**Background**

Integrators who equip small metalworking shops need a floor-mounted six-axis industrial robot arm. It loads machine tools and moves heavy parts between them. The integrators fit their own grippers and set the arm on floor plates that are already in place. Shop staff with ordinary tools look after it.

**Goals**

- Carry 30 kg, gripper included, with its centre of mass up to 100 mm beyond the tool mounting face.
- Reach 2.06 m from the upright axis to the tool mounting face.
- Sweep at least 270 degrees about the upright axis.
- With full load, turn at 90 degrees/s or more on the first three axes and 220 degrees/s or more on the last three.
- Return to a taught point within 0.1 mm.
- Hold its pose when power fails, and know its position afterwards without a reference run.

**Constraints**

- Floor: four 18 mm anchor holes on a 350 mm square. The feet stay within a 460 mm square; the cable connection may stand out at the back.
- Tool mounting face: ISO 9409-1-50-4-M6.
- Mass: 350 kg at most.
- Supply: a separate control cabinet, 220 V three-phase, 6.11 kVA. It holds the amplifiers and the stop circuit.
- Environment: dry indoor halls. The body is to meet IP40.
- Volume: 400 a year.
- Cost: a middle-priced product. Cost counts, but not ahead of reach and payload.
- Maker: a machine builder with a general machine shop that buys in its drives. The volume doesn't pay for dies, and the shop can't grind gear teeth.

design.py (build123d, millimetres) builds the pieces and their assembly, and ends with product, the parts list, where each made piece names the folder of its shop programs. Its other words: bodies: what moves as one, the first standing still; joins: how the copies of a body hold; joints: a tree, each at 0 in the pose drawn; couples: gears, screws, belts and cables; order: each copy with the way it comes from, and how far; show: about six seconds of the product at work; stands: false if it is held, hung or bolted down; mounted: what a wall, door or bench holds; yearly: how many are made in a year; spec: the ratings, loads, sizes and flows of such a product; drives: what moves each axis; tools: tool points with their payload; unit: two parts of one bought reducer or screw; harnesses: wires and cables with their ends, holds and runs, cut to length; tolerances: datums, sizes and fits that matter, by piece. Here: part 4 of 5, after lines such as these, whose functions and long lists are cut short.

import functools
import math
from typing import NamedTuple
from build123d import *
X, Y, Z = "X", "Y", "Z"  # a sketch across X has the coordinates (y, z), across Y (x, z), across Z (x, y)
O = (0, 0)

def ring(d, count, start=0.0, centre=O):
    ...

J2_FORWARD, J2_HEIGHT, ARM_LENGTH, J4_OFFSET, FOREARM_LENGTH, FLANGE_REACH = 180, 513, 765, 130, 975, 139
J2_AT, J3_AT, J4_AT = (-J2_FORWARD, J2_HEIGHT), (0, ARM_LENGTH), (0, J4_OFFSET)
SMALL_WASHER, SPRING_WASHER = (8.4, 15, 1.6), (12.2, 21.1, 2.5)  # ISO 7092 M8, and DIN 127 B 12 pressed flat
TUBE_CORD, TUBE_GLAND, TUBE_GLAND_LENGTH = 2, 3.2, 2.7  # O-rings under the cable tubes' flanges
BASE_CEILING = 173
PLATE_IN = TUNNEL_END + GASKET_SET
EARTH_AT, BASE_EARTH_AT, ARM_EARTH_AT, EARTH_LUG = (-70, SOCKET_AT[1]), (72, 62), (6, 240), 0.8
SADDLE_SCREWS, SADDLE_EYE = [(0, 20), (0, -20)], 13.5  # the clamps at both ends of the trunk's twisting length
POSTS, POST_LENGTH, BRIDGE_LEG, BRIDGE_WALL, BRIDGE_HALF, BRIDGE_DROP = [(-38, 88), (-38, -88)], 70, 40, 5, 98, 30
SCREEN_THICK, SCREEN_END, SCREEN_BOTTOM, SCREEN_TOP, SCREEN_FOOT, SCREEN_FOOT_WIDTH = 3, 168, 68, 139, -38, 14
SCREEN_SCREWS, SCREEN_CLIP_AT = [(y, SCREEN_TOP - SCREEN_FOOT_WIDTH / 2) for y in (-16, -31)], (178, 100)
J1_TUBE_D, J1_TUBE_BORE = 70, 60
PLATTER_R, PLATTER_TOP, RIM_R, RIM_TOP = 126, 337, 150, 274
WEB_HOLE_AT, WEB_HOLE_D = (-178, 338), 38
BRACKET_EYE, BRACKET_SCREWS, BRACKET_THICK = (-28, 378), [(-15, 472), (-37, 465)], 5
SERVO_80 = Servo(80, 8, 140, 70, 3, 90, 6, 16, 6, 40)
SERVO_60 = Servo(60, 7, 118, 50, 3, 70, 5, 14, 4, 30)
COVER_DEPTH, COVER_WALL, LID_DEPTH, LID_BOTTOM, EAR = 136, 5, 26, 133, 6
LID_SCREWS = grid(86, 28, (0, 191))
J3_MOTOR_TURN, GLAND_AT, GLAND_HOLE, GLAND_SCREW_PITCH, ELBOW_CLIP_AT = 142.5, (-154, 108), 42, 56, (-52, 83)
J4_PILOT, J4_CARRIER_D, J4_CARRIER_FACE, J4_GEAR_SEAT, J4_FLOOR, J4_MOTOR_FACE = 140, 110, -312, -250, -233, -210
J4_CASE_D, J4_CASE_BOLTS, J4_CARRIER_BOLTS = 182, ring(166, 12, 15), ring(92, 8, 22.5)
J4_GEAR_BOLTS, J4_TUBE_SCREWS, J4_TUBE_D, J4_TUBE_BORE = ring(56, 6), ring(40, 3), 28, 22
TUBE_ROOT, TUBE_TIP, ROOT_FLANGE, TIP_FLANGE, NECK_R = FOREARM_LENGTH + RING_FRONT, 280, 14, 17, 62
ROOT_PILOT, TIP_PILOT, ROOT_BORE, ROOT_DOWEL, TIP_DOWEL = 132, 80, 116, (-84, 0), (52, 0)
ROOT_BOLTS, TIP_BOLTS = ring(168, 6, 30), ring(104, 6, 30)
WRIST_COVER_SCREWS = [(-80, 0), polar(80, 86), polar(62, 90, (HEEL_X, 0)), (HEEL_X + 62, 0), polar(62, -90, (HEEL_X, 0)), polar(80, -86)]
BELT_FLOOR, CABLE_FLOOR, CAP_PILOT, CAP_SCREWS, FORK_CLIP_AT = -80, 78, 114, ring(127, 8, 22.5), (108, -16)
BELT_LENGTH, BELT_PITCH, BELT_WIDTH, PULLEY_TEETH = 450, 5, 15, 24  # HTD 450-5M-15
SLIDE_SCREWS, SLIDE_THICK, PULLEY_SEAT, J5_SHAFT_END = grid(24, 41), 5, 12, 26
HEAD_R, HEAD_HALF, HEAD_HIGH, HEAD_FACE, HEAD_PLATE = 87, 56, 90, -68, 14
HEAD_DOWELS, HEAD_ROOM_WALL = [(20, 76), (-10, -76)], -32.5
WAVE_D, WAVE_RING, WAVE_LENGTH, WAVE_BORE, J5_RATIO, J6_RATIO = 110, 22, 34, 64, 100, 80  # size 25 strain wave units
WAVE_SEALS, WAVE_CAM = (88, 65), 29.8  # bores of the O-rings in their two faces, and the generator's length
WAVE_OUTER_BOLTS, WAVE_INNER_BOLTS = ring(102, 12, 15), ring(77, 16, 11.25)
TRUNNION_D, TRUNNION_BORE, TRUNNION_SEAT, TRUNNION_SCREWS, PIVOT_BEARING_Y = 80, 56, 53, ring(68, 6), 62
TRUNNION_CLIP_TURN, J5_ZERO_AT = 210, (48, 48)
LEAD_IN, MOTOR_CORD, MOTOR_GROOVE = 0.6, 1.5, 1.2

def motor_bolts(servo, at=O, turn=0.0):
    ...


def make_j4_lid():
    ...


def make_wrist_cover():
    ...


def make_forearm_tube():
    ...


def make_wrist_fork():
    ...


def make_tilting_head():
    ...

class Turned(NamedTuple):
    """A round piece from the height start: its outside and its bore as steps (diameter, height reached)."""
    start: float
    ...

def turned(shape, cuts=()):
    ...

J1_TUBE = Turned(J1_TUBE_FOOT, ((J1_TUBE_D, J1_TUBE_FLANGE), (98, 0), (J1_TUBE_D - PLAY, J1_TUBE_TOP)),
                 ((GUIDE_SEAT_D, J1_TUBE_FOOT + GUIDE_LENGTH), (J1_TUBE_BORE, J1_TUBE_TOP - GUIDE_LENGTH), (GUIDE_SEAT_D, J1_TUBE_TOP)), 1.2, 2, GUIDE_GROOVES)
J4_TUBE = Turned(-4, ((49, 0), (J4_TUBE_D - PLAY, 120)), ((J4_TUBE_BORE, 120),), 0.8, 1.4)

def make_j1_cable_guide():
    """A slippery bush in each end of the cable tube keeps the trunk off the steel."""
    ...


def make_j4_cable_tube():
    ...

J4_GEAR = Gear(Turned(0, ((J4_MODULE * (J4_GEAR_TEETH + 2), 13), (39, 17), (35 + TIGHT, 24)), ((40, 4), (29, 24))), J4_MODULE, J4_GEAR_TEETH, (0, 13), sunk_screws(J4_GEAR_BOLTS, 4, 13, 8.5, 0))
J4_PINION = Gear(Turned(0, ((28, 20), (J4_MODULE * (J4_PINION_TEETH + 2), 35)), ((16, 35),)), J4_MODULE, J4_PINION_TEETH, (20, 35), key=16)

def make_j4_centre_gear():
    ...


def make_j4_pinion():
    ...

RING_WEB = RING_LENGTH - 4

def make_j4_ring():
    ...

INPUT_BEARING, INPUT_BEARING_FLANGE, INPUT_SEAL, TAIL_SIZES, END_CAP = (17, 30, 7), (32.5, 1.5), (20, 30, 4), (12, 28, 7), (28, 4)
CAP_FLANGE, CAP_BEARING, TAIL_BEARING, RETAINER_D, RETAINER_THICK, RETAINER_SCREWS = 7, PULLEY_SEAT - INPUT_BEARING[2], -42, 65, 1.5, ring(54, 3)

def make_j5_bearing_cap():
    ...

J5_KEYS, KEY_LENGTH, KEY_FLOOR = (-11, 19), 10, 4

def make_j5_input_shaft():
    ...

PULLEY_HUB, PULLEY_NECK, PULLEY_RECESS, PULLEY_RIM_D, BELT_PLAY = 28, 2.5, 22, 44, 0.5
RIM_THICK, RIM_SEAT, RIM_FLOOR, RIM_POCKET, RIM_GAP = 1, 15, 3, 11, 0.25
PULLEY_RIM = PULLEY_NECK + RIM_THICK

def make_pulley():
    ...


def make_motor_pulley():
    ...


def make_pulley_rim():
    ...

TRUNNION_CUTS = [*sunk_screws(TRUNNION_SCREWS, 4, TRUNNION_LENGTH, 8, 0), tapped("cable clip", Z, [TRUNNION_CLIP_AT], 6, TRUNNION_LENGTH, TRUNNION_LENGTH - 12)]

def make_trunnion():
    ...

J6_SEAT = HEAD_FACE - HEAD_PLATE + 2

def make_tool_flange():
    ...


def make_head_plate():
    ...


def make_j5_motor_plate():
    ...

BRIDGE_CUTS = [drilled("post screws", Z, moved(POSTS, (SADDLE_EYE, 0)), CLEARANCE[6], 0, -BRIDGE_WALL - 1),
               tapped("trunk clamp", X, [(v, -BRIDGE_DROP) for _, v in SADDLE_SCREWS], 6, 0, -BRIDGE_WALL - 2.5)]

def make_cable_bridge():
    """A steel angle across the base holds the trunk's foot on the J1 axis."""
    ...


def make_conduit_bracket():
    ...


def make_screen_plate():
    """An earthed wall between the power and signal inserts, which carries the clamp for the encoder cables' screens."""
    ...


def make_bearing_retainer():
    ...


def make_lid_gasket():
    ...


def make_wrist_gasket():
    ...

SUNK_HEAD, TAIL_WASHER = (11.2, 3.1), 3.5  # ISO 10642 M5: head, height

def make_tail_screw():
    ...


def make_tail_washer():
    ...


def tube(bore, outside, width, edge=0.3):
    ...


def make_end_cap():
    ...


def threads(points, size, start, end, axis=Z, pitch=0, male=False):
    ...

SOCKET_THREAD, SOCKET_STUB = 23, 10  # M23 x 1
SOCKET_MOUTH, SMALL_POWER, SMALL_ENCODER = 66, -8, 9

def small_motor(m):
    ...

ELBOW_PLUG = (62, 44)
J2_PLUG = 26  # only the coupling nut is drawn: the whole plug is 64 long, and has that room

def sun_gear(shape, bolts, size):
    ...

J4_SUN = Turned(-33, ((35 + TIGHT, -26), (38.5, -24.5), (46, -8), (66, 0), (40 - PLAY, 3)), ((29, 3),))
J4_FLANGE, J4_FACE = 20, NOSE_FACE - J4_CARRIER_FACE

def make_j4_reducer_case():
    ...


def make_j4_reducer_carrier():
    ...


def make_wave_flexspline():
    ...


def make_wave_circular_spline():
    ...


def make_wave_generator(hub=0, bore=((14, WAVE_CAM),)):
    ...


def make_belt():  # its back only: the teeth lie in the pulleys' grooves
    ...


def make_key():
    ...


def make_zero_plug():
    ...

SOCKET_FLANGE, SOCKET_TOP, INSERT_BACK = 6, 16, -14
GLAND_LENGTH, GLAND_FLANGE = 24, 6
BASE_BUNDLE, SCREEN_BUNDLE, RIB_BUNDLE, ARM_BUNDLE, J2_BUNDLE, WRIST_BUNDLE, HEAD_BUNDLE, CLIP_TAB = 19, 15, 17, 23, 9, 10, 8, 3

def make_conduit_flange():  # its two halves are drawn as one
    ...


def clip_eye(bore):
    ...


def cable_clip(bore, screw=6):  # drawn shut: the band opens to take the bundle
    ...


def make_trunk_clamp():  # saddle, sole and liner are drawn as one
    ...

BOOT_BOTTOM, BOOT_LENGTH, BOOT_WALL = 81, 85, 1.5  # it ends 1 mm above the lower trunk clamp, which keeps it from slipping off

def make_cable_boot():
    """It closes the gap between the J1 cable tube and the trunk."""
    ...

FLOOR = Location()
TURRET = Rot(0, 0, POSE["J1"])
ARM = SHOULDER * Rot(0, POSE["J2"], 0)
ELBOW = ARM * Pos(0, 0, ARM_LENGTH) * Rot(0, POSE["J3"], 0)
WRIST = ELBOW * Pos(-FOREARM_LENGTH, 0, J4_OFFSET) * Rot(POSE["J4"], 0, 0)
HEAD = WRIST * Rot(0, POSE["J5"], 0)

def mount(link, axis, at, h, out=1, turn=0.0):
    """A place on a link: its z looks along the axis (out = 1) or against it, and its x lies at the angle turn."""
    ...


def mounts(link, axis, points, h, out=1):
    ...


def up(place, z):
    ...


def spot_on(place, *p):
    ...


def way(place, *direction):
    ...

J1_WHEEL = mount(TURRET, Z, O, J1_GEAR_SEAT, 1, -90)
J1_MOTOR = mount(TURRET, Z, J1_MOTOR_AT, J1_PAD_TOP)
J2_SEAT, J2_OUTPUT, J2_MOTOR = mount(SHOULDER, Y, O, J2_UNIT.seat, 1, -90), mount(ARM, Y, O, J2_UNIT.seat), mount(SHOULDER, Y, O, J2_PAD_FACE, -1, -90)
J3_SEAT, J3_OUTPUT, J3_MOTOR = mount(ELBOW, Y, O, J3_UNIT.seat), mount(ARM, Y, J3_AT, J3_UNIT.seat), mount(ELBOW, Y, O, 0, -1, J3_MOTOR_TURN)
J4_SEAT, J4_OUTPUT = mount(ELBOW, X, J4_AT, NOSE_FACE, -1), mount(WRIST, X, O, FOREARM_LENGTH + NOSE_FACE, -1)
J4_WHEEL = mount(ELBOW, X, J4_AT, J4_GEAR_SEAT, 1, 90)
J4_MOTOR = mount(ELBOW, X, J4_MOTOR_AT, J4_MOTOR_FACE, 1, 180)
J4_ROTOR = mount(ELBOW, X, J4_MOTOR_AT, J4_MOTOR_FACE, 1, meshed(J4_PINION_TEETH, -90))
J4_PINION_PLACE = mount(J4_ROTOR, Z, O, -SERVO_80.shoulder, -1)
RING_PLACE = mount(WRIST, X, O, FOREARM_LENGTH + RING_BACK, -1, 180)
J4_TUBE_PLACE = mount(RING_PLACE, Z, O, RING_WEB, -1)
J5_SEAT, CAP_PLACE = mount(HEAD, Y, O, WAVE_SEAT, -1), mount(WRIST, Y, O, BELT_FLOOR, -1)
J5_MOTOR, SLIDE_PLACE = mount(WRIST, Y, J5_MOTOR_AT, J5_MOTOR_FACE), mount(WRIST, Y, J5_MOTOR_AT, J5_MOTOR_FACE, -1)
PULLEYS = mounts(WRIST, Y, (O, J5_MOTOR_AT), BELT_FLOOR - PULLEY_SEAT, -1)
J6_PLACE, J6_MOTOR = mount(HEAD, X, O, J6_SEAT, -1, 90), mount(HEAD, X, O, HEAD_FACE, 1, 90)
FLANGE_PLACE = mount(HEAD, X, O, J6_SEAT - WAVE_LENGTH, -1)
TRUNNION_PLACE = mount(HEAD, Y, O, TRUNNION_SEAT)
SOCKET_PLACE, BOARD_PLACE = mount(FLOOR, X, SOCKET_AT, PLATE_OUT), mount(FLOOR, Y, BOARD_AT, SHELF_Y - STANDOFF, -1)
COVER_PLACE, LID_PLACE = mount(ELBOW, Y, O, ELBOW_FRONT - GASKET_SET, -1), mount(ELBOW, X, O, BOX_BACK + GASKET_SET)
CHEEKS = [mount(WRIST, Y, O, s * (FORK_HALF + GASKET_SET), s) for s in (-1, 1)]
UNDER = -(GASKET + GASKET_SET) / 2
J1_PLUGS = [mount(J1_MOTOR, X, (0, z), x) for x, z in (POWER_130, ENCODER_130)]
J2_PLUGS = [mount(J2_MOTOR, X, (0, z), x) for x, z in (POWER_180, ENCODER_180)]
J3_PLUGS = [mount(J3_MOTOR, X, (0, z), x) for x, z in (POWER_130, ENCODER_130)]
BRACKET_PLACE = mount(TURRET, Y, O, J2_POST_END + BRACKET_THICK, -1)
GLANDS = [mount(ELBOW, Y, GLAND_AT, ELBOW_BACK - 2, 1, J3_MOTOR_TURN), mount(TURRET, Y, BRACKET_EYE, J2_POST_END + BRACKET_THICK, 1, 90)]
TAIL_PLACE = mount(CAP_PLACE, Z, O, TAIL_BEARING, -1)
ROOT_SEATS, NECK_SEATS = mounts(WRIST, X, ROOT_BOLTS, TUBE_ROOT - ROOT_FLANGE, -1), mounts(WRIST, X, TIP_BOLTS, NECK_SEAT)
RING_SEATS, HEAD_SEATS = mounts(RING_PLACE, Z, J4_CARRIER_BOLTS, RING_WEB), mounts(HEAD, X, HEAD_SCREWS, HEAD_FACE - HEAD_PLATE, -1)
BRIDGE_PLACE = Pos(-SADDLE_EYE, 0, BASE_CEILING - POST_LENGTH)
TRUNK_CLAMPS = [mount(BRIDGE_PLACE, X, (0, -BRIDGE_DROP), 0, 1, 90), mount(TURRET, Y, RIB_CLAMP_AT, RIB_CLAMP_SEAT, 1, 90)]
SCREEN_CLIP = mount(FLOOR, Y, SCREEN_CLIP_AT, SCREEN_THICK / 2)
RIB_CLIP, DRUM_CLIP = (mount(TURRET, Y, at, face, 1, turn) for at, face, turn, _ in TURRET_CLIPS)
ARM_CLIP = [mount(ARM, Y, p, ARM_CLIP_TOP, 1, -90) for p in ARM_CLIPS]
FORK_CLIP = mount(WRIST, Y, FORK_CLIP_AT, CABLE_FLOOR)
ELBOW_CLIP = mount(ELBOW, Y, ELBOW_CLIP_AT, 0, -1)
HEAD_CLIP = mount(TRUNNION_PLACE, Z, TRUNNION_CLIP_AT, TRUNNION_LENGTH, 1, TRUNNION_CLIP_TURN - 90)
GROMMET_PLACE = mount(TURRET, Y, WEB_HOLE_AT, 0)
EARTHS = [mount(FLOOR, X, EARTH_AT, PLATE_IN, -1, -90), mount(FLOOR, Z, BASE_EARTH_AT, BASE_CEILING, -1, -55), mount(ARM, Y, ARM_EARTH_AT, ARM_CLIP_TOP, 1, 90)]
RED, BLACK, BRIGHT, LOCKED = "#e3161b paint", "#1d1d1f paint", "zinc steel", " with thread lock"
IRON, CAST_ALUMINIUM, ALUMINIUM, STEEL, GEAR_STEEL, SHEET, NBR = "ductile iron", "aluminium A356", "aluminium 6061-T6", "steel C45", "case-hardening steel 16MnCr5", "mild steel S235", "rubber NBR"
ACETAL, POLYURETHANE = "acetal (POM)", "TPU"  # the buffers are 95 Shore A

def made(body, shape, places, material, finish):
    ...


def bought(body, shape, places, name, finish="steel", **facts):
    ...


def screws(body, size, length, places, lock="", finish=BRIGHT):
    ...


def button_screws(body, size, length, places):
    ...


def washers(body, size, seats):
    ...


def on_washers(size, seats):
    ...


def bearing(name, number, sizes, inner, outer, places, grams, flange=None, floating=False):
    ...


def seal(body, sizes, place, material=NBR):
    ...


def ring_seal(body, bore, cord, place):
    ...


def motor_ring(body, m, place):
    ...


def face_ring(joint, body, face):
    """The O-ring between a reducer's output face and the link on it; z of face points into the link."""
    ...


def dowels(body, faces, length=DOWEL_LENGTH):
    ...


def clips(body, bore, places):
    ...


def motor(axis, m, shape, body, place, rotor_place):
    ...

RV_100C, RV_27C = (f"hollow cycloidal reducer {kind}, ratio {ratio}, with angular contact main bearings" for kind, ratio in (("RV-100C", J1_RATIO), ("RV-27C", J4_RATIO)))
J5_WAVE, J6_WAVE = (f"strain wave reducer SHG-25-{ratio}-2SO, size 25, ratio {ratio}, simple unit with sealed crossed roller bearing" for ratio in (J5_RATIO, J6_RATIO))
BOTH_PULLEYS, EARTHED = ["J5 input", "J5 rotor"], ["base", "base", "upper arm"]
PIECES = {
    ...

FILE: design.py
    "Lid gasket": made("elbow", make_lid_gasket, up(LID_PLACE, UNDER), NBR, "black rubber"),
    "J4 lid": made("elbow", make_j4_lid, LID_PLACE, CAST_ALUMINIUM, BLACK),
    "Lid screw": screws("elbow", 5, 16, mounts(LID_PLACE, Z, LID_SCREWS, EAR)),
    "J4 reducer case": bought("elbow", make_j4_reducer_case, J4_SEAT, RV_27C, grams=3500),
    "J4 reducer carrier": bought("forearm", make_j4_reducer_carrier, J4_OUTPUT, RV_27C, grams=4700, threads=threads(J4_CARRIER_BOLTS, 8, J4_FACE, J4_FACE - 19)),
    "J4 reducer sun gear": bought("J4 gear", lambda: sun_gear(J4_SUN, J4_GEAR_BOLTS, 4), J4_WHEEL, RV_27C, grams=300, threads=threads(J4_GEAR_BOLTS, 4, 0, -8)),
    "J4 case O-ring": ring_seal("elbow", J4_PILOT - 2.5, 1.5, up(J4_SEAT, -3)),
    "J4 face O-ring": face_ring("J4", "forearm", up(J4_OUTPUT, J4_FACE)),
    "J4 tube O-ring": ring_seal("forearm", J4_TUBE_D - 0.5, TUBE_CORD, up(J4_TUBE_PLACE, TUBE_GLAND_LENGTH / 2)),
    "J4 case bolt": screws("elbow", 8, 35, mounts(J4_SEAT, Z, J4_CASE_BOLTS, J4_FLANGE)),
    "J4 centre gear": made("J4 gear", make_j4_centre_gear, J4_WHEEL, GEAR_STEEL, "steel"),
    "J4 gear screw": screws("J4 gear", 4, 16, mounts(J4_WHEEL, Z, J4_GEAR_BOLTS, J4_GEAR.cuts[1].floor), LOCKED),
    **bearing("J4 gear bearing", 6807, (35, 47, 7), "J4 gear", "elbow", up(J4_WHEEL, 17), 30, floating=True),
    **bearing("J4 sun bearing", 6807, (35, 47, 7), "J4 gear", "forearm", up(J4_WHEEL, J4_SUN.start), 30),
    "J4 lip seal": seal("elbow", (J4_TUBE_D, 40, 7), mount(ELBOW, X, J4_AT, J4_FLOOR + 15, -1)),
    **motor("J4", SERVO_80, lambda: small_motor(SERVO_80), "elbow", J4_MOTOR, J4_ROTOR),
    "J4 motor O-ring": motor_ring("elbow", SERVO_80, J4_MOTOR),
    "J4 motor screw": screws("elbow", 6, 20, mounts(J4_MOTOR, Z, motor_bolts(SERVO_80), SERVO_80.flange)),
    "J4 pinion": made("J4 rotor", make_j4_pinion, J4_PINION_PLACE, GEAR_STEEL, "steel"),
    "J4 pinion washer": bought("J4 rotor", lambda: tube(5.5, 24, 2.5), up(J4_PINION_PLACE, J4_PINION.face[1]), "shaft end washer 5.5 x 24 x 2.5, steel"),
    "J4 pinion screw": screws("J4 rotor", 5, 16, up(J4_PINION_PLACE, J4_PINION.face[1] + 2.5), LOCKED),
    "J4 ring": made("forearm", make_j4_ring, RING_PLACE, ALUMINIUM, BLACK),
    "J4 carrier washer": washers("forearm", 8, RING_SEATS),
    "J4 carrier bolt": screws("forearm", 8, 35, on_washers(8, RING_SEATS)),
    "J4 cable tube": made("forearm", make_j4_cable_tube, J4_TUBE_PLACE, STEEL, "steel"),
    "J4 tube screw": screws("forearm", 4, 12, mounts(RING_PLACE, Z, J4_TUBE_SCREWS, RING_WEB - J4_TUBE.start)),
    # Forearm and J5
    "Forearm tube": made("forearm", make_forearm_tube, WRIST, CAST_ALUMINIUM, RED),
    "Forearm dowel": dowels("forearm", [mount(WRIST, X, ROOT_DOWEL, TUBE_ROOT, -1), mount(WRIST, X, TIP_DOWEL, TUBE_TIP)]),
    "Root washer": bought("forearm", lambda: tube(*SMALL_WASHER, 0), ROOT_SEATS, "ISO7092 M8", BRIGHT),
    "Root bolt": screws("forearm", 8, 30, on_washers(8, ROOT_SEATS), LOCKED),
    "Neck washer": washers("forearm", 8, NECK_SEATS),  # on milled, unpainted seats: 131 MPa at the bolts' 18 kN
    "Neck bolt": screws("forearm", 8, 35, on_washers(8, NECK_SEATS), LOCKED),
    "Wrist fork": made("forearm", make_wrist_fork, WRIST, CAST_ALUMINIUM, RED),
    "Wrist gasket": made("forearm", make_wrist_gasket, [up(p, UNDER) for p in CHEEKS], NBR, "black rubber"),
    "Wrist cover": made("forearm", make_wrist_cover, CHEEKS, CAST_ALUMINIUM, BLACK),
    "Wrist cover screw": screws("forearm", 4, 12, [s for p in CHEEKS for s in mounts(p, Z, WRIST_COVER_SCREWS, 4)]),
    "J5 flexspline": bought("head", make_wave_flexspline, J5_SEAT, J5_WAVE, grams=550),
    "J5 circular spline": bought("forearm", make_wave_circular_spline, up(CAP_PLACE, -WAVE_LENGTH), J5_WAVE, grams=500, threads=threads(WAVE_INNER_BOLTS, 4, WAVE_LENGTH, WAVE_LENGTH - 11)),
    "J5 wave generator": bought("J5 input", make_wave_generator, up(CAP_PLACE, -WAVE_LENGTH), J5_WAVE, grams=200),
    "J5 output screw": screws("head", 4, 30, mounts(J5_SEAT, Z, WAVE_OUTER_BOLTS, WAVE_RING)),
    "Flexspline O-ring": ring_seal("head", WAVE_SEALS[0], MOTOR_CORD, [up(p, MOTOR_GROOVE / 2) for p in (J5_SEAT, J6_PLACE)]),
    "Circular spline O-ring": ring_seal(["forearm", "flange"], WAVE_SEALS[1], MOTOR_CORD, [up(p, -MOTOR_GROOVE / 2) for p in (CAP_PLACE, FLANGE_PLACE)]),
    "J5 bearing cap": made("forearm", make_j5_bearing_cap, CAP_PLACE, ALUMINIUM, "aluminium"),
    "Cap screw": screws("forearm", 5, 16, mounts(CAP_PLACE, Z, CAP_SCREWS, CAP_FLANGE)),
    "J5 spline screw": screws("forearm", 4, 16, mounts(CAP_PLACE, Z, WAVE_INNER_BOLTS, CAP_FLANGE)),
    **bearing("J5 input bearing", "F6903-2RS with flange", INPUT_BEARING, "J5 input", "forearm", up(CAP_PLACE, CAP_BEARING), 19, INPUT_BEARING_FLANGE),
    "Bearing retainer": made("forearm", make_bearing_retainer, up(CAP_PLACE, PULLEY_SEAT), SHEET, BRIGHT),
    "Retainer screw": screws("forearm", 4, 8, mounts(CAP_PLACE, Z, RETAINER_SCREWS, PULLEY_SEAT + RETAINER_THICK), LOCKED),
    "J5 lip seal": seal("forearm", INPUT_SEAL, mount(CAP_PLACE, Z, O, INPUT_SEAL[2], -1), "rubber FKM"),
    "J5 sealing cap": bought("head", make_end_cap, mount(HEAD, Y, O, HEAD_ROOM_WALL, -1), "rubber-covered sealing end cap EC {} x {}".format(*END_CAP), "black rubber", material=NBR),
    **bearing("J5 tail bearing", 16001, TAIL_SIZES, "J5 input", "head", up(CAP_PLACE, TAIL_BEARING), 19),
    "J5 tail spacer": bought("J5 input", lambda: tube(12.1, 17, 1, 0), up(CAP_PLACE, TAIL_BEARING + TAIL_SIZES[2]), "spacer ring 12 x 17 x 1, steel"),
    "J5 tail washer": bought("J5 input", make_tail_washer, TAIL_PLACE, f"countersunk shaft end washer 5.3 x 16 x {TAIL_WASHER}, hardened steel"),
    "J5 tail screw": bought("J5 input", make_tail_screw, up(TAIL_PLACE, TAIL_WASHER), "ISO10642 M5x12" + LOCKED, BRIGHT),  # it clamps bearing, spacer and wave generator against the shaft's collar
    "J5 input shaft": made("J5 input", make_j5_input_shaft, CAP_PLACE, "alloy steel 42CrMo4", "steel"),
    "Key": bought("J5 input", make_key, [mount(CAP_PLACE, X, (0, z), KEY_FLOOR) for z in J5_KEYS], f"parallel key DIN 6885 A 5 x 5 x {KEY_LENGTH}"),
    "Pulley": made("J5 input", make_pulley, PULLEYS[0], ALUMINIUM, "aluminium"),
    "Motor pulley": made("J5 rotor", make_motor_pulley, PULLEYS[1], ALUMINIUM, "aluminium"),
    "Pulley rim": made(BOTH_PULLEYS, make_pulley_rim, [up(p, RIM_SEAT) for p in PULLEYS], SHEET, BRIGHT),
    "Pulley screw": button_screws(BOTH_PULLEYS, 5, 12, [up(p, RIM_SEAT + RIM_FLOOR) for p in PULLEYS]),
    "J5 belt": bought("forearm", make_belt, up(PULLEYS[0], PULLEY_RIM + BELT_PLAY), f"timing belt HTD {BELT_LENGTH}-5M, 5 mm pitch, {BELT_WIDTH} mm wide", "black rubber", material="rubber CR", grams=30),

    **motor("J5", SERVO_60, lambda: small_motor(SERVO_60), "forearm", J5_MOTOR, J5_MOTOR),
    "J5 motor screw": screws("forearm", 5, 12, mounts(J5_MOTOR, Z, motor_bolts(SERVO_60), SERVO_60.flange)),
    "J5 motor plate": made("forearm", make_j5_motor_plate, SLIDE_PLACE, SHEET, BRIGHT),
    "Motor plate screw": screws("forearm", 5, 14, mounts(SLIDE_PLACE, Z, SLIDE_SCREWS, SLIDE_THICK), LOCKED),
    **bearing("Pivot bearing", "6816-2RS", (80, 100, 10), "head", "forearm", mount(WRIST, Y, O, PIVOT_BEARING_Y), 150),
    "Trunnion": made("head", make_trunnion, TRUNNION_PLACE, STEEL, "blackened steel"),
    "Trunnion screw": screws("head", 4, 16, mounts(TRUNNION_PLACE, Z, TRUNNION_SCREWS, TRUNNION_CUTS[1].floor)),
    "J5 zero plug": bought("forearm", make_zero_plug, mount(WRIST, Y, J5_ZERO_AT, CABLE_FLOOR + 2), "screw plug DIN 906 M8 x 1, steel", BRIGHT, threads=threads([O], 8, 0, -8, pitch=1, male=True)),
    # Head and J6
    "Tilting head": made("head", make_tilting_head, HEAD, CAST_ALUMINIUM, RED),
    "Head dowel": dowels("head", mounts(HEAD, X, HEAD_DOWELS, HEAD_FACE, -1)),
    "Head plate": made("head", make_head_plate, HEAD * Pos(HEAD_FACE, 0, 0), ALUMINIUM, BLACK),  # metal to metal, on flange sealant
    "Head plate washer": washers("head", 6, HEAD_SEATS),
    "Head plate screw": screws("head", 6, 30, on_washers(6, HEAD_SEATS), LOCKED),
    **motor("J6", SERVO_60, lambda: small_motor(SERVO_60), "head", J6_MOTOR, J6_MOTOR),
    "J6 motor O-ring": motor_ring("head", SERVO_60, J6_MOTOR),
    "J6 motor screw": screws("head", 5, 16, mounts(J6_MOTOR, Z, motor_bolts(SERVO_60), SERVO_60.flange), LOCKED),  # which also seals their through holes
    "J6 flexspline": bought("head", make_wave_flexspline, J6_PLACE, J6_WAVE, "blackened steel", grams=550),
    "J6 circular spline": bought("flange", make_wave_circular_spline, J6_PLACE, J6_WAVE, grams=500, threads=threads(WAVE_INNER_BOLTS, 4, WAVE_LENGTH, WAVE_LENGTH - 11)),
    "J6 wave generator": bought("J6 rotor", lambda: make_wave_generator(J6_SEAT - HEAD_FACE + SERVO_60.shoulder, ((14, 19), (25, WAVE_CAM))), J6_PLACE, J6_WAVE, grams=200),
    "J6 shaft washer": bought("J6 rotor", lambda: tube(5.5, 24, 5), up(J6_PLACE, 19), "shaft end washer 5.5 x 24 x 5, steel"),
    "J6 shaft screw": screws("J6 rotor", 5, 16, up(J6_PLACE, 24), LOCKED),
    "J6 reducer screw": screws("head", 4, 30, mounts(J6_PLACE, Z, WAVE_OUTER_BOLTS, WAVE_RING), LOCKED),
    "Tool flange": made("flange", make_tool_flange, FLANGE_PLACE, STEEL, "blackened steel"),
    "Flange screw": screws("flange", 4, 16, mounts(FLANGE_PLACE, Z, WAVE_INNER_BOLTS, CAP_FLANGE)),
    # What holds the harness
    "Screen plate": made("base", make_screen_plate, FLOOR, SHEET, BRIGHT),
    "Screen clamp": bought("base", lambda: cable_clip(SCREEN_BUNDLE, 4), SCREEN_CLIP, f"EMC screen clip, tinned steel, {SCREEN_BUNDLE} mm", BRIGHT, grams=12),
    "Screen screw": screws("base", 4, 8, [*mounts(FLOOR, X, SCREEN_SCREWS, PLATE_IN - SCREEN_THICK, -1), up(SCREEN_CLIP, CLIP_TAB)]),
    "Cable bridge": made("base", make_cable_bridge, BRIDGE_PLACE, SHEET, BRIGHT),
    "Bridge screw": screws("base", 6, 16, mounts(BRIDGE_PLACE, Z, BRIDGE_CUTS[0].at, -BRIDGE_WALL, -1), LOCKED),
    "J1 cable guide": made("base", make_j1_cable_guide, [mount(FLOOR, Z, O, PLATTER_TOP, -1), up(FLOOR, BASE_CEILING + J1_TUBE.start)], ACETAL, "black plastic"),
    "J1 cable boot": bought("base", make_cable_boot, up(FLOOR, BOOT_BOTTOM), f"dipped rubber cable boot, for {J1_TUBE_D} and {BASE_BUNDLE} mm, {BOOT_WALL} mm thick", "black rubber", material="rubber CR"),
    "Trunk clip": bought(["base", "turret"], make_trunk_clamp, TRUNK_CLAMPS, f"rubber-lined two-screw saddle clip, {BASE_BUNDLE} mm", BRIGHT, grams=30),
    "Trunk clip screw": screws(["base"] * 2 + ["turret"] * 2, 6, 12, [s for p in TRUNK_CLAMPS for s in mounts(p, Z, SADDLE_SCREWS, CLIP_TAB)], LOCKED),
    "Rib clip": clips("turret", RIB_BUNDLE, RIB_CLIP),
    "Drum clip": clips("turret", J2_BUNDLE, DRUM_CLIP),
    "Conduit bracket": made("turret", make_conduit_bracket, BRACKET_PLACE, SHEET, RED),
    "Conduit bracket screw": screws("turret", 6, 16, mounts(BRACKET_PLACE, Z, BRACKET_SCREWS, 0, -1), LOCKED),
    "Arm clip": clips("upper arm", ARM_BUNDLE, ARM_CLIP),
    "Wrist clip": clips(["elbow", "forearm"], WRIST_BUNDLE, [ELBOW_CLIP, FORK_CLIP]),
    "Head clip": clips("head", HEAD_BUNDLE, HEAD_CLIP),
    "Clip screw": screws(["turret", "upper arm", "upper arm", "elbow", "forearm", "head", "turret"], 6, 12,
                         [up(p, CLIP_TAB) for p in (RIB_CLIP, *ARM_CLIP, ELBOW_CLIP, FORK_CLIP, HEAD_CLIP, DRUM_CLIP)], LOCKED),
    "Grommet": bought("turret", lambda: turned(Turned(-14, ((WEB_HOLE_D + 0.4, 0), (WEB_HOLE_D + 4, 2)), ((J2_BUNDLE, 2),))), GROMMET_PLACE,
                      f"slit rubber cable grommet for a {WEB_HOLE_D} mm hole", "black rubber", material="rubber CR"),
    "Conduit flange": bought(["elbow", "turret"], make_conduit_flange, GLANDS, "split flange gland for corrugated conduit NW 17, polyamide", "black plastic", material="PA6", grams=28),
    "Conduit flange screw": screws(["elbow"] * 2 + ["turret"] * 2, 5, 14, [s for p in GLANDS for s in mounts(p, Z, ring(GLAND_SCREW_PITCH, 2), GLAND_FLANGE)], LOCKED),
}


def copies(name):
    shape = PIECES[name].shape()
    return [place * shape for place in PIECES[name].places]


# ---------------------------------------------------------------- order of assembly
def put(name, *others, only=None, side=1, travel=70, come=None):
    """One step: the copies of a piece, with the other parts of its unit, come along their own z."""
    numbers = only or range(1, len(PIECES[name].places) + 1)
    return {"put": [f"{n}-{k}" for n in (name, *others) for k in numbers], "from": come or way(PIECES[name].places[numbers[0] - 1], 0, 0, side), "travel": travel}


def each(name, numbers, travel=30):
    return [put(name, only=[k], travel=travel) for k in numbers]


def group(name, come, travel, *steps):
    return [{"group": name, "steps": list(steps)}, {"put": ["@" + name], "from": come, "travel": travel}]


def rings(name, **how):
    return put(f"{name} outer ring", f"{name} inner ring", **how)


def out_of(place):
    return way(place, 0, 0, 1)


# The base stands on trestles until its bolts, tube and wires are in from below. Clips, plugs and earth screws are
# listed ahead of the harness, but are closed as it goes in; the reducers are greased before their plugs
ORDER = [
    {"put": ["Base-1"]}, put("J1 face O-ring", side=-1),
    *group("turret", [0, 0, 1], 120,
           put("Turret"), put("J1 lip seal", travel=100),
           *group("J1 reducer", [0, 0, -1], 130,
                  put("J1 reducer case", "J1 reducer carrier"), put("J1 case O-ring"), rings("J1 sun bearing"), put("J1 reducer sun gear"),
                  *group("J1 centre gear", out_of(J1_WHEEL), 70, put("J1 centre gear"), rings("J1 gear bearing")), put("J1 gear screw")),
           put("J1 case bolt", travel=90)),
    put("J1 carrier bolt", travel=200), put("J1 tube O-ring", side=-1, travel=190),
    *group("J1 tube", [0, 0, -1], 355, put("J1 cable tube"), *(put("J1 cable guide", only=[k], side=-1) for k in (1, 2))), put("J1 tube screw", travel=190), put("Cable post", travel=190),
    put("J1 motor O-ring", travel=40), *group("J1 drive", out_of(J1_MOTOR), 330, put("J1 motor", "J1 motor rotor"), put("J1 pinion"), put("J1 pinion washer"), put("J1 pinion screw")),
    put("J1 motor screw", travel=160), put("Lifting eye"), *each("Stop buffer", (1, 2, 3, 4)), *each("Buffer sleeve", (1, 2, 3, 4), 45), *each("Buffer screw", (1, 2, 3, 4), 45),
    put("Conduit bracket", side=-1), put("Conduit bracket screw"),
    *group("J2 reducer", out_of(J2_SEAT), 220, put("J2 reducer case", "J2 reducer carrier"), put("J2 case O-ring", side=-1, travel=120)),
    put("J2 case bolt", travel=90),
    *group("upper arm", out_of(J2_SEAT), 100, put("Upper arm"), put("J2 face O-ring", side=-1), put("J3 face O-ring", side=-1), put("J3 buffer dowel"), put("J3 buffer")),
    put("J2 carrier bolt", travel=150),
    put("J2 motor O-ring", travel=40), *group("J2 drive", out_of(J2_MOTOR), 200, put("J2 motor", "J2 motor rotor"), put("J2 input gear", travel=90), put("J2 gear screw", travel=90)), put("J2 motor washer", travel=240), put("J2 motor screw", travel=240),
    *group("elbow", out_of(J3_MOTOR), 100,
           put("Elbow housing"),
           *group("J3 reducer", out_of(J3_SEAT), 120, put("J3 reducer case", "J3 reducer carrier"), put("J3 case O-ring", side=-1)),
           put("J3 case bolt"), put("J3 stop dog"), put("Dog screw"),
           put("J3 motor O-ring", travel=140), *group("J3 drive", out_of(J3_MOTOR), 230, put("J3 motor", "J3 motor rotor"), put("J3 input gear"), put("J3 gear screw")), put("J3 motor screw", travel=200),
           put("J4 lip seal"),
           *group("J4 reducer", out_of(J4_SEAT), 70,
                  put("J4 reducer case", "J4 reducer carrier"), put("J4 case O-ring", side=-1), rings("J4 sun bearing"), put("J4 reducer sun gear"),
                  *group("J4 centre gear", out_of(J4_WHEEL), 70, put("J4 centre gear"), rings("J4 gear bearing")), put("J4 gear screw")),
           put("J4 case bolt"),
           put("J4 motor O-ring", travel=200), *group("J4 drive", out_of(J4_MOTOR), 250, put("J4 motor", "J4 motor rotor"), put("J4 pinion"), put("J4 pinion washer"), put("J4 pinion screw")),
           put("J4 motor screw", travel=210), *group("J4 ring", out_of(RING_PLACE), 70, put("J4 ring"), put("J4 face O-ring", side=-1), *each("Forearm dowel", [1])),
           put("J4 carrier washer"), put("J4 carrier bolt"), put("J4 tube O-ring", side=-1), put("J4 cable tube", side=-1, travel=140), put("J4 tube screw")),
    put("J3 carrier bolt", travel=120), put("J3 stop block"), put("J3 stop screw"),
    put("Forearm tube", come=out_of(J4_SEAT)), put("Root washer", travel=50), put("Root bolt", travel=50),
    *group("wrist", out_of(J4_SEAT), 60,
           put("Wrist fork"), *each("Forearm dowel", [2]), rings("Pivot bearing"),
           *group("head", out_of(J4_SEAT), 200, put("Tilting head"), put("Head dowel")),
           put("Trunnion"), put("Trunnion screw"), put("J5 zero plug"), *each("Flexspline O-ring", [1], 70),
           put("J5 flexspline", "J5 circular spline", "J5 wave generator"), put("J5 output screw"), *each("Circular spline O-ring", [1]),
           *group("J5 input", out_of(CAP_PLACE), 60,
                  put("J5 bearing cap"), rings("J5 input bearing"), put("J5 lip seal"), put("J5 input shaft", side=-1), *each("Key", (1, 2)), put("Bearing retainer"), put("Retainer screw")),
           put("Cap screw"), put("J5 spline screw"),
           put("J5 tail spacer", side=-1, travel=160), rings("J5 tail bearing", side=-1, travel=160), put("J5 tail washer", travel=160), put("J5 tail screw", travel=160),
           put("J5 sealing cap", side=-1, travel=160),  # these five through the trunnion
           *group("J5 drive", out_of(SLIDE_PLACE), 160, put("J5 motor plate"), put("J5 motor", "J5 motor rotor"), put("J5 motor screw", travel=130)),
           put("Motor plate screw"), put("Pulley"), put("Motor pulley"), put("J5 belt"), put("Pulley rim"), put("Pulley screw")),
    *({"put": [f"Neck {part}-{k}"], "path": [way(WRIST, 62, 0, 0), way(WRIST, 0, 2 * u, 2 * v)]} for part in ("washer", "bolt") for k, (u, v) in enumerate(TIP_BOLTS, 1)),
    *each("Trunk clip", [2]), *each("Trunk clip screw", (3, 4)), *each("Rib clip", [1]), *each("Drum clip", [1]),
    put("Arm clip"), *each("Wrist clip", (1, 2), 240), put("Head clip"), *each("Clip screw", (1, 2, 3, 5, 6, 7)), *each("Clip screw", [4], 240),
    *(put(f"J{k} {kind} plug", travel=25) for k in (1, 2) for kind in ("motor", "encoder")),
    *each("Earth lock washer", (2, 3)), *each("Earth screw", (2, 3)), put("Connector gasket"),
    put("J1 cable boot", side=-1, travel=20),  # it comes with the harness, and the bridge's clamp shuts it in
    *group("cable bridge", [0, 0, -1], 30, put("Cable bridge"), *each("Trunk clip", [1]), *each("Trunk clip screw", (1, 2))), put("Bridge screw", travel=120),
    put("Grommet"), *each("Conduit flange", (1, 2), 20), *each("Conduit flange screw", (1, 2, 3, 4), 20),
    *group("J6 drive", out_of(J6_PLACE), 140,
           put("Head plate"), put("J6 motor O-ring"), put("J6 motor", "J6 motor rotor"), put("J6 motor screw", travel=130), *each("Flexspline O-ring", [2]),
           put("J6 flexspline", "J6 circular spline", "J6 wave generator"),
           put("J6 reducer screw"), put("J6 shaft washer"), put("J6 shaft screw"), *each("Circular spline O-ring", [2]), put("Tool flange"), put("Flange screw")),
    put("Head plate washer"), put("Head plate screw"),
    *group("connector", [1, 0, 0], 150,
           put("Connector plate"), put("Connector housing", "Connector hood"), put("Connector screw", travel=110), put("Hood gland"), *each("Earth lock washer", [1]), *each("Earth screw", [1]),
           *group("battery bracket", [-1, 0, 0], 40, put("Battery bracket"), put("Standoff", side=-1)),
           put("Bracket screw", travel=130), put("Battery board", travel=30), put("Board screw", travel=20),
           *group("screen plate", [-1, 0, 0], 130, put("Screen plate"), put("Screen clamp"), *each("Screen screw", [3])), *each("Screen screw", (1, 2))),
    put("Connector plate screw"), put("Floor plate"), put("Floor plate screw"), *each("Grease plug", range(1, len(PIECES["Grease plug"].places) + 1), 20),
    put("J3 gasket", travel=150), put("J3 cover", travel=150), put("J3 cover screw", travel=160), put("Lid gasket"), put("J4 lid"), put("Lid screw"),
    *each("Wrist gasket", (1, 2)), *each("Wrist cover", (1, 2)), put("Wrist cover screw", only=range(1, 7)), put("Wrist cover screw", only=range(7, 13)),
]


# ---------------------------------------------------------------- harness
# The cabinet feeds everything through the base connector; its stop circuit cuts the amplifiers and drops the brakes.
# For work behind the connector plate a lockable switch does the same, and leaves the encoders' 5 V on.
#   0 to 220 V three-phase, one servo amplifier an axis: power insert, three pins an axis, amps as in FEEDS
#   24 V, 3.8 A in all, one brake output an axis: power insert, two pins an axis
#   protective earth: the power insert's leading PE contact, spliced to each motor, the plate, the base and the upper arm
#   5 V, 0.1 A and an RS-485 pair from each amplifier's encoder input: signal insert, four pins an axis and one for the screen
#   3.6 V from the battery board, one cell for two encoders: the third pair inside each encoder cable's screen
# Both harnesses are finished and tested on the bench, and meet at two plug pairs under the J3 cover. Their plugs pass every
# hole on their way; grommet and conduit flanges are split, and go on afterwards. The cable boot is threaded on the trunk before its plugs. The encoder cables stay whole up to the
# connector plate, where a clip earths their bared screens; their pairs stay twisted over the last 40 mm to the insert.
FEEDS = {1: (16, 9, 22, 0.8), 2: (14, 12, 22, 1.2), 3: (16, 9, 22, 0.8), 4: (20, 4, 26, 0.4), 5: (22, 2.6, 26, 0.3), 6: (22, 2.6, 26, 0.3)}  # AWG and amps of motor and brake
WRIST_AXES = (5, 6)
EARTH_ENDS = ("plate earth", "base earth", "arm earth")
MOTOR_CORES = (("U", "red"), ("V", "white"), ("PE", "green-yellow"), ("brake+", "yellow"), ("brake-", "blue"), ("W", "black"))  # as on the M23 insert, whose third contact is its earth
ENCODER_CORES = (("5V", "red", 0.1), ("0V", "black", 0.1), ("D+", "blue", 0.02), ("D-", "violet", 0.02), ("screen", "grey", 0), ("BAT+", "orange", 0.001), ("BAT-", "brown", 0.001))


def battery_nets(axis):
    return f"BAT{(axis + 1) // 2}+", "BAT-"


def net(k, core):
    return {"PE": "PE", **dict(zip(("BAT+", "BAT-"), battery_nets(k)))}.get(core, f"J{k} {core}")


def wire(gauge, colour):
    return f"AWG{gauge} PTFE flex 600 V {colour}"


def pin(end, k, number):
    """The contact of an end that takes the core of this number of axis k."""
    if end[1:] == str(k):
        return number
    return number + len(MOTOR_CORES if "power" in end else ENCODER_CORES) * (k - (1 if end == "strip" else WRIST_AXES[0]))


def motor_wires(k, start, finish):
    gauge, amps, brake_gauge, brake_amps = FEEDS[k]
    at_base = lambda n, core: "earth splice.1" if core == "PE" else f"power.{6 * k - 6 + n}"
    return [[net(k, core), at_base(n, core) if start == "power" else f"{start}.{pin(start, k, n)}", f"{finish}.{pin(finish, k, n)}",
             *((wire(brake_gauge, colour), brake_amps) if "brake" in core else (wire(gauge, colour), amps * (core != "PE")))] for n, (core, colour) in enumerate(MOTOR_CORES, 1)]


def encoder_cable(k, start, finish):
    """Three twisted pairs and the screen's drain wire."""
    cores = [[net(k, core), str(pin(start, k, n)), str(pin(finish, k, n)), colour, amps] for n, (core, colour, amps) in enumerate(ENCODER_CORES, 1)]
    return {"kind": "7x0.14 screened twisted-pair robot cable", "d": 5, "from": start, "to": finish, "cores": cores}


def encoder_tails(k):
    """The cores behind the jacket's end: five go to the signal insert, and two to the battery board."""
    return [[net(k, core), f"signal.{5 * k - 5 + n}" if n <= 5 else f"battery.{2 * k - 7 + n}", f"strip.{pin('strip', k, n)}", wire(26, colour), amps] for n, (core, colour, amps) in enumerate(ENCODER_CORES, 1)]


def end(on, by, place, at, out, row=(0, 1, 0), **more):
    return {"on": on, "by": by, "at": spot_on(place, *at), "out": way(place, *out), "row": way(place, *row), **more}


def round_plugs(k, places, at, out=(0, 0, 1)):
    drawn = lambda name: {"drawn": name + "-1"} if name in PIECES else {}
    return {f"{kind[0]}{k}": end(f"J{k} motor-1", by, place, at, out, **drawn(f"J{k} {kind} plug")) for kind, by, place in zip(("motor", "encoder"), ("M23 6", "M23 9"), places)}


def small_plugs(k, place, m):
    return {f"{kind}{k}": end(f"J{k} motor-1", by, place, (m.frame / 2 + 9, side, SOCKET_MOUTH), (0, 0, 1)) for kind, by, side in (("m", "Mini-Fit 2x3", SMALL_POWER), ("e", "Micro-Fit 2x4", SMALL_ENCODER))}


WRIST_PLUGS = (("power", "Mini-Fit 2x6", (-54, -135, 102)), ("signal", "Micro-Fit 2x7", (-34, -135, 98)))


def plug_pairs(harness, other, out):
    return {f"{harness.lower()} {kind}": {"by": by, "at": spot_on(ELBOW, *at), "out": way(ELBOW, 0, out, 0), "row": way(ELBOW, 0, 0, 1), "body": "elbow", "mates": f"{other}.{other.lower()} {kind}"} for kind, by, at in WRIST_PLUGS}


def clipped(copy, place, bore):
    return {"by": copy, "at": spot_on(place, *clip_eye(bore)), "along": way(place, 1, 0, 0)}


def saddled(number):
    place = TRUNK_CLAMPS[number - 1]
    return {"by": f"Trunk clip-{number}", "at": spot_on(place, 0, 0, SADDLE_EYE), "along": way(place, 1, 0, 0)}


def in_gland(number):
    copy, place = f"Conduit flange-{number}", GLANDS[number - 1]
    return {"by": copy, "at": spot_on(place, 0, 0, GLAND_LENGTH / 2), "along": out_of(place), "after": copy}


def breakout(link, at, along):
    return {"at": spot_on(link, *at), "along": way(link, *along)}


def led(link, *points):
    return [spot_on(link, *p) for p in points]


def braided(*via):
    return {"via": list(via), "cover": "braid"}


def sleeved(*via):
    """In a closed polyurethane sleeve, in which the wires lie loose."""
    return {"via": list(via), "cover": "sleeve"}


def in_conduit(*via):
    return {"via": list(via), "cover": "conduit 17"}


THROUGH_TRUNNION = ((-20, 88, 42), (6, 86, 34), (15, 70, 14), (17, 48, 0))
HARNESSES = [{
    "name": "Arm", "after": "Connector gasket-1",
    "ends": {
        # The contacts are crimped into the housing's inserts, and mate with those of the hood
        **{name: end("Connector hood-1", "heavy-duty 46", SOCKET_PLACE, (u, 0, INSERT_BACK), (0, 0, -1), drawn="Connector housing-1", amps=16, keyed="coding pins") for name, u in (("power", -28), ("signal", 28))},
        **{name: end(f"Earth screw-{k}", "ring M4", place, (0, 0, EARTH_LUG), (1, 0, 0), (0, 0, 1)) for k, (name, place) in enumerate(zip(EARTH_ENDS, EARTHS), 1)},
        "earth splice": {"by": "splice", **breakout(FLOOR, (112, -52, 52), (-0.9, 0.15, -0.4))},
        "strip": {"by": "strip", **breakout(SCREEN_CLIP, (22, *clip_eye(SCREEN_BUNDLE)[1:]), (-1, 0, 0))},
        "battery": {"board": "Battery board-1", "ref": "J1"},
        **round_plugs(1, J1_PLUGS, (ELBOW_PLUG[1], 0, ELBOW_PLUG[0]), (1, 0, 0)), **round_plugs(2, J2_PLUGS, (0, 0, J2_PLUG)), **round_plugs(3, J3_PLUGS, (0, 0, SOCKET_STUB)),
        **small_plugs(4, J4_MOTOR, SERVO_80), **plug_pairs("Arm", "Wrist", -1),
    },
    "holds": {
        "screens": {**clipped("Screen clamp-1", SCREEN_CLIP, SCREEN_BUNDLE), "after": "@connector"},
        "base": {**saddled(1), "after": "@cable bridge"}, "rib": saddled(2), "leg": clipped("Rib clip-1", RIB_CLIP, RIB_BUNDLE), "drum": clipped("Drum clip-1", DRUM_CLIP, J2_BUNDLE), "turret": in_gland(2),
        "arm foot": clipped("Arm clip-1", ARM_CLIP[0], ARM_BUNDLE), "arm head": clipped("Arm clip-2", ARM_CLIP[1], ARM_BUNDLE),
        "elbow": in_gland(1),
        "web": {"by": "Grommet-1", "at": spot_on(GROMMET_PLACE, 0, 0, -6), "along": out_of(GROMMET_PLACE), "after": "Grommet-1"},
        "y1": breakout(TURRET, (32, 32, 566), (0.74, 0.22, 0.63)), "y2": breakout(TURRET, (WEB_HOLE_AT[0], -143, WEB_HOLE_AT[1]), (0, -1, 0)),
        "y3": breakout(ELBOW, (-139, -40, 110), (0, -1, 0)), "y4": breakout(TURRET, (14, 52, 381), (-0.85, 0.52, -0.08)),
    },
    "runs": [
        # The slack behind the connector plate lets it come out 125 mm, so that the cells are changed with all plugged in.
        # Power lies on one side of the base, and the encoder cables on the other.
        braided("power", 275, *led(FLOOR, (200, -45, 55), (178, -72, 85), (190, -55, 125), (175, -35, 110), (150, -50, 72)), "earth splice"),
        ["plate earth", 290, *led(FLOOR, (225, -68, 42), (190, -40, 34), (165, -72, 40), (152, -78, 85), (140, -62, 72)), "earth splice"],
        ["base earth", 215, *led(FLOOR, (92, 30, 150), (122, -15, 128), (145, -48, 90)), "earth splice"],
        braided("earth splice", 150, *led(FLOOR, (50, -32, 26), (12, -9, 36)), "base"),
        {"via": ["signal", 40, "strip"], "cover": "twisted"}, ["strip", 22, "screens"],
        braided("battery", 150, *led(FLOOR, (145, 38, 60), (185, 34, 45), (218, 20, 58)), "strip"),
        braided("screens", 380, *led(FLOOR, (120, 22, 84), (75, 70, 68), (30, 112, 44), (-10, 82, 24), (-3, 25, 28)), "base"),
        # J1: the trunk stands along the axis between two clamps 434 mm apart, and twists by 346 degrees a metre; it fills an eighth of its guides.
        sleeved("base", 451, "rib"),
        sleeved("rib", 54, "y1"), sleeved("y1", 235, *led(TURRET, (120, 30, 540)), "m1"), sleeved("y1", 190, *led(TURRET, (100, 20, 580)), "e1"),
        sleeved("y1", 215, *led(TURRET, (70, 44, 578), (92, 44, 522)), "leg"), sleeved("leg", 80, "y4"), sleeved("y4", 88, "turret"),
        sleeved("y4", 148, *led(TURRET, (-55, 73, 384)), "drum"), sleeved("drum", 112, *led(TURRET, (-170, 48, 348)), "web"), sleeved("web", 140, "y2"),
        sleeved("y2", 110, *led(TURRET, (-180, -205, 340)), "m2"), sleeved("y2", 260, *led(TURRET, (-208, -230, 368), (-190, -325, 392)), "e2"),
        in_conduit("turret", 570, *led(TURRET, (-42, 195, 378), (-115, 255, 440)), *led(ARM, (15, 245, 30), (24, 184, 135)), "arm foot"),
        ["arm foot", 130, *led(ARM, (22, 166, 275), (10, 164, 292), (4, 156, 272)), "arm earth"],
        in_conduit("arm foot", 350, "arm head"),
        in_conduit("arm head", 530, *led(ARM, (35, 195, 665), (-15, 262, 760)), *led(ELBOW, (-110, 240, 80), (-152, 165, 106)), "elbow"),
        braided("elbow", 155, "y3"),
        braided("y3", 95, *led(J3_MOTOR, (182, 0, 92)), "m3"), braided("y3", 205, *led(J3_MOTOR, (192, 8, 130), (170, 0, 195)), "e3"),
        braided("y3", 275, *led(ELBOW, (-128, -110, 118), (-112, -185, 114), (-82, -208, 108), (-55, -180, 102)), "arm power"),
        braided("y3", 325, *led(ELBOW, (-138, -110, 126), (-124, -185, 124), (-74, -222, 110), (-36, -182, 98)), "arm signal"),
        braided("elbow", 295, *led(ELBOW, (-145, 20, 122), (-100, -45, 135), (-80, -55, 172), (-105, -50, 200)), "m4"),
        braided("elbow", 280, *led(ELBOW, (-152, 15, 122), (-115, -45, 128), (-88, -55, 155), (-112, -50, 183)), "e4"),
    ],
    "wires": [["PE", "power.PE", "earth splice.1", wire(12, "green-yellow")], *(["PE", "earth splice.1", name + ".1", wire(14, "green-yellow")] for name in EARTH_ENDS),
              *(w for k in FEEDS for w in (*motor_wires(k, "power", "arm power" if k in WRIST_AXES else f"m{k}"), *encoder_tails(k)))],
    "cables": [encoder_cable(k, "strip", "arm signal" if k in WRIST_AXES else f"e{k}") for k in FEEDS],
}, {
    "name": "Wrist", "after": "Connector gasket-1",
    "ends": {**plug_pairs("Wrist", "Arm", 1), **small_plugs(5, J5_MOTOR, SERVO_60), **small_plugs(6, J6_MOTOR, SERVO_60)},
    "holds": {"elbow": clipped("Wrist clip-1", ELBOW_CLIP, WRIST_BUNDLE), "fork": clipped("Wrist clip-2", FORK_CLIP, WRIST_BUNDLE), "head": clipped("Head clip-1", HEAD_CLIP, HEAD_BUNDLE)},
    "runs": [
        *(braided(f"wrist {kind}", 140, *led(ELBOW, (-26, -85, 98), (-20, -45, 98)), "elbow") for kind, _, _ in WRIST_PLUGS),
        braided("elbow", 880, *led(ELBOW, (-150, -4, 124), (-215, 0, J4_OFFSET), (-335, 0, J4_OFFSET)), *led(WRIST, (290, 0, -5), (228, 30, -18), (185, 72, -28)), "fork"),
        braided("fork", 290, *led(WRIST, (72, 90, 0), (92, 92, 44), (155, 85, 42), (200, 45, 16)), "m5"),
        braided("fork", 300, *led(WRIST, (70, 97, 0), (95, 100, 42), (155, 88, 30), (198, 45, -2)), "e5"),
        # J5: the J6 leads wind and unwind in a spiral of one and a third turns, under the cover.
        braided("fork", 490, *led(WRIST, (52, 90, -22), (18, 98, 18), (45, 104, 60), (88, 106, 38), (85, 104, -18), (40, 98, -54), (-15, 90, -52), (-46, 87, -15)), "head"),
        braided("head", 230, *led(HEAD, *THROUGH_TRUNNION, (36, 36, 10), (52, 20, 34), (28, 8, 40)), "m6"),
        braided("head", 285, *led(HEAD, *THROUGH_TRUNNION, (36, 36, -10), (65, 15, 8), (55, -4, 33), (30, -9, 39)), "e6"),
    ],
    "wires": [w for k in WRIST_AXES for w in motor_wires(k, "wrist power", f"m{k}")],
    "cables": [encoder_cable(k, "wrist signal", f"e{k}") for k in WRIST_AXES],
}]


if __name__ == "__main__":
    assembly = Compound(children=[
        *copies("Base"),  # Base
        *copies("Floor plate"),  # Floor plate
        *copies("Floor plate screw"),  # Floor plate screw
        *copies("Connector gasket"),  # Connector gasket
        *copies("Connector plate"),  # Connector plate
        *copies("Connector plate screw"),  # Connector plate screw
        *copies("Connector housing"),  # Connector housing
        *copies("Connector hood"),  # Connector hood
        *copies("Hood gland"),  # Hood gland
        *copies("Connector screw"),  # Connector screw
        *copies("Earth screw"),  # Earth screw
        *copies("Earth lock washer"),  # Earth lock washer
        *copies("Battery bracket"),  # Battery bracket
        *copies("Bracket screw"),  # Bracket screw
        *copies("Standoff"),  # Standoff
        *copies("Battery board"),  # Battery board
        *copies("Board screw"),  # Board screw
        *copies("Cable post"),  # Cable post
        *copies("J1 cable tube"),  # J1 cable tube
        *copies("J1 tube screw"),  # J1 tube screw
        *copies("J1 reducer case"),  # J1 reducer case
        *copies("J1 reducer carrier"),  # J1 reducer carrier
        *copies("J1 reducer sun gear"),  # J1 reducer sun gear
        *copies("J1 case O-ring"),  # J1 case O-ring
        *copies("J1 face O-ring"),  # J1 face O-ring
        *copies("J1 tube O-ring"),  # J1 tube O-ring
        *copies("J1 case bolt"),  # J1 case bolt
        *copies("J1 carrier bolt"),  # J1 carrier bolt
        *copies("J1 centre gear"),  # J1 centre gear
        *copies("J1 gear screw"),  # J1 gear screw
        *copies("J1 gear bearing inner ring"),  # J1 gear bearing inner ring
        *copies("J1 gear bearing outer ring"),  # J1 gear bearing outer ring
        *copies("J1 sun bearing inner ring"),  # J1 sun bearing inner ring
        *copies("J1 sun bearing outer ring"),  # J1 sun bearing outer ring
        *copies("J1 lip seal"),  # J1 lip seal
        *copies("J1 motor"),  # J1 motor
        *copies("J1 motor rotor"),  # J1 motor rotor
        *copies("J1 motor O-ring"),  # J1 motor O-ring
        *copies("J1 motor screw"),  # J1 motor screw
        *copies("J1 pinion"),  # J1 pinion
        *copies("J1 pinion washer"),  # J1 pinion washer
        *copies("J1 pinion screw"),  # J1 pinion screw
        *copies("J1 motor plug"),  # J1 motor plug
        *copies("J1 encoder plug"),  # J1 encoder plug
        *copies("Turret"),  # Turret
        *copies("Lifting eye"),  # Lifting eye
        *copies("Stop buffer"),  # Stop buffer
        *copies("Buffer sleeve"),  # Buffer sleeve
        *copies("Buffer screw"),  # Buffer screw
        *copies("Grease plug"),  # Grease plug
        *copies("J2 reducer case"),  # J2 reducer case
        *copies("J2 reducer carrier"),  # J2 reducer carrier
        *copies("J2 input gear"),  # J2 input gear
        *copies("J2 gear screw"),  # J2 gear screw
        *copies("J2 case O-ring"),  # J2 case O-ring

        *copies("J2 face O-ring"),  # J2 face O-ring
        *copies("J2 case bolt"),  # J2 case bolt
        *copies("J2 carrier bolt"),  # J2 carrier bolt
        *copies("J2 motor"),  # J2 motor
        *copies("J2 motor rotor"),  # J2 motor rotor
        *copies("J2 motor O-ring"),  # J2 motor O-ring
        *copies("J2 motor washer"),  # J2 motor washer
        *copies("J2 motor screw"),  # J2 motor screw
        *copies("J2 motor plug"),  # J2 motor plug
        *copies("J2 encoder plug"),  # J2 encoder plug
        *copies("Upper arm"),  # Upper arm
        *copies("J3 stop block"),  # J3 stop block
        *copies("J3 stop screw"),  # J3 stop screw
        *copies("J3 buffer"),  # J3 buffer
        *copies("J3 buffer dowel"),  # J3 buffer dowel
        *copies("J3 stop dog"),  # J3 stop dog
        *copies("Dog screw"),  # Dog screw
        *copies("J3 reducer case"),  # J3 reducer case
        *copies("J3 reducer carrier"),  # J3 reducer carrier
        *copies("J3 input gear"),  # J3 input gear
        *copies("J3 gear screw"),  # J3 gear screw
        *copies("J3 case O-ring"),  # J3 case O-ring
        *copies("J3 face O-ring"),  # J3 face O-ring
        *copies("J3 case bolt"),  # J3 case bolt
        *copies("J3 carrier bolt"),  # J3 carrier bolt
        *copies("J3 motor"),  # J3 motor
        *copies("J3 motor rotor"),  # J3 motor rotor
        *copies("J3 motor O-ring"),  # J3 motor O-ring
        *copies("J3 motor screw"),  # J3 motor screw
        *copies("Elbow housing"),  # Elbow housing
        *copies("J3 gasket"),  # J3 gasket
        *copies("J3 cover"),  # J3 cover
        *copies("J3 cover screw"),  # J3 cover screw
        *copies("Lid gasket"),  # Lid gasket
        *copies("J4 lid"),  # J4 lid
        *copies("Lid screw"),  # Lid screw
        *copies("J4 reducer case"),  # J4 reducer case
        *copies("J4 reducer carrier"),  # J4 reducer carrier
        *copies("J4 reducer sun gear"),  # J4 reducer sun gear
        *copies("J4 case O-ring"),  # J4 case O-ring
        *copies("J4 face O-ring"),  # J4 face O-ring
        *copies("J4 tube O-ring"),  # J4 tube O-ring
        *copies("J4 case bolt"),  # J4 case bolt
        *copies("J4 centre gear"),  # J4 centre gear
        *copies("J4 gear screw"),  # J4 gear screw
        *copies("J4 gear bearing inner ring"),  # J4 gear bearing inner ring
        *copies("J4 gear bearing outer ring"),  # J4 gear bearing outer ring
        *copies("J4 sun bearing inner ring"),  # J4 sun bearing inner ring
        *copies("J4 sun bearing outer ring"),  # J4 sun bearing outer ring
        *copies("J4 lip seal"),  # J4 lip seal
        *copies("J4 motor"),  # J4 motor
        *copies("J4 motor rotor"),  # J4 motor rotor
        *copies("J4 motor O-ring"),  # J4 motor O-ring
        *copies("J4 motor screw"),  # J4 motor screw
        *copies("J4 pinion"),  # J4 pinion
        *copies("J4 pinion washer"),  # J4 pinion washer
        *copies("J4 pinion screw"),  # J4 pinion screw
        *copies("J4 ring"),  # J4 ring
        *copies("J4 carrier washer"),  # J4 carrier washer
        *copies("J4 carrier bolt"),  # J4 carrier bolt
        *copies("J4 cable tube"),  # J4 cable tube
        *copies("J4 tube screw"),  # J4 tube screw
        *copies("Forearm tube"),  # Forearm tube
        *copies("Forearm dowel"),  # Forearm dowel
        *copies("Root washer"),  # Root washer
        *copies("Root bolt"),  # Root bolt
        *copies("Neck washer"),  # Neck washer
        *copies("Neck bolt"),  # Neck bolt
        *copies("Wrist fork"),  # Wrist fork
        *copies("Wrist gasket"),  # Wrist gasket
        *copies("Wrist cover"),  # Wrist cover
        *copies("Wrist cover screw"),  # Wrist cover screw
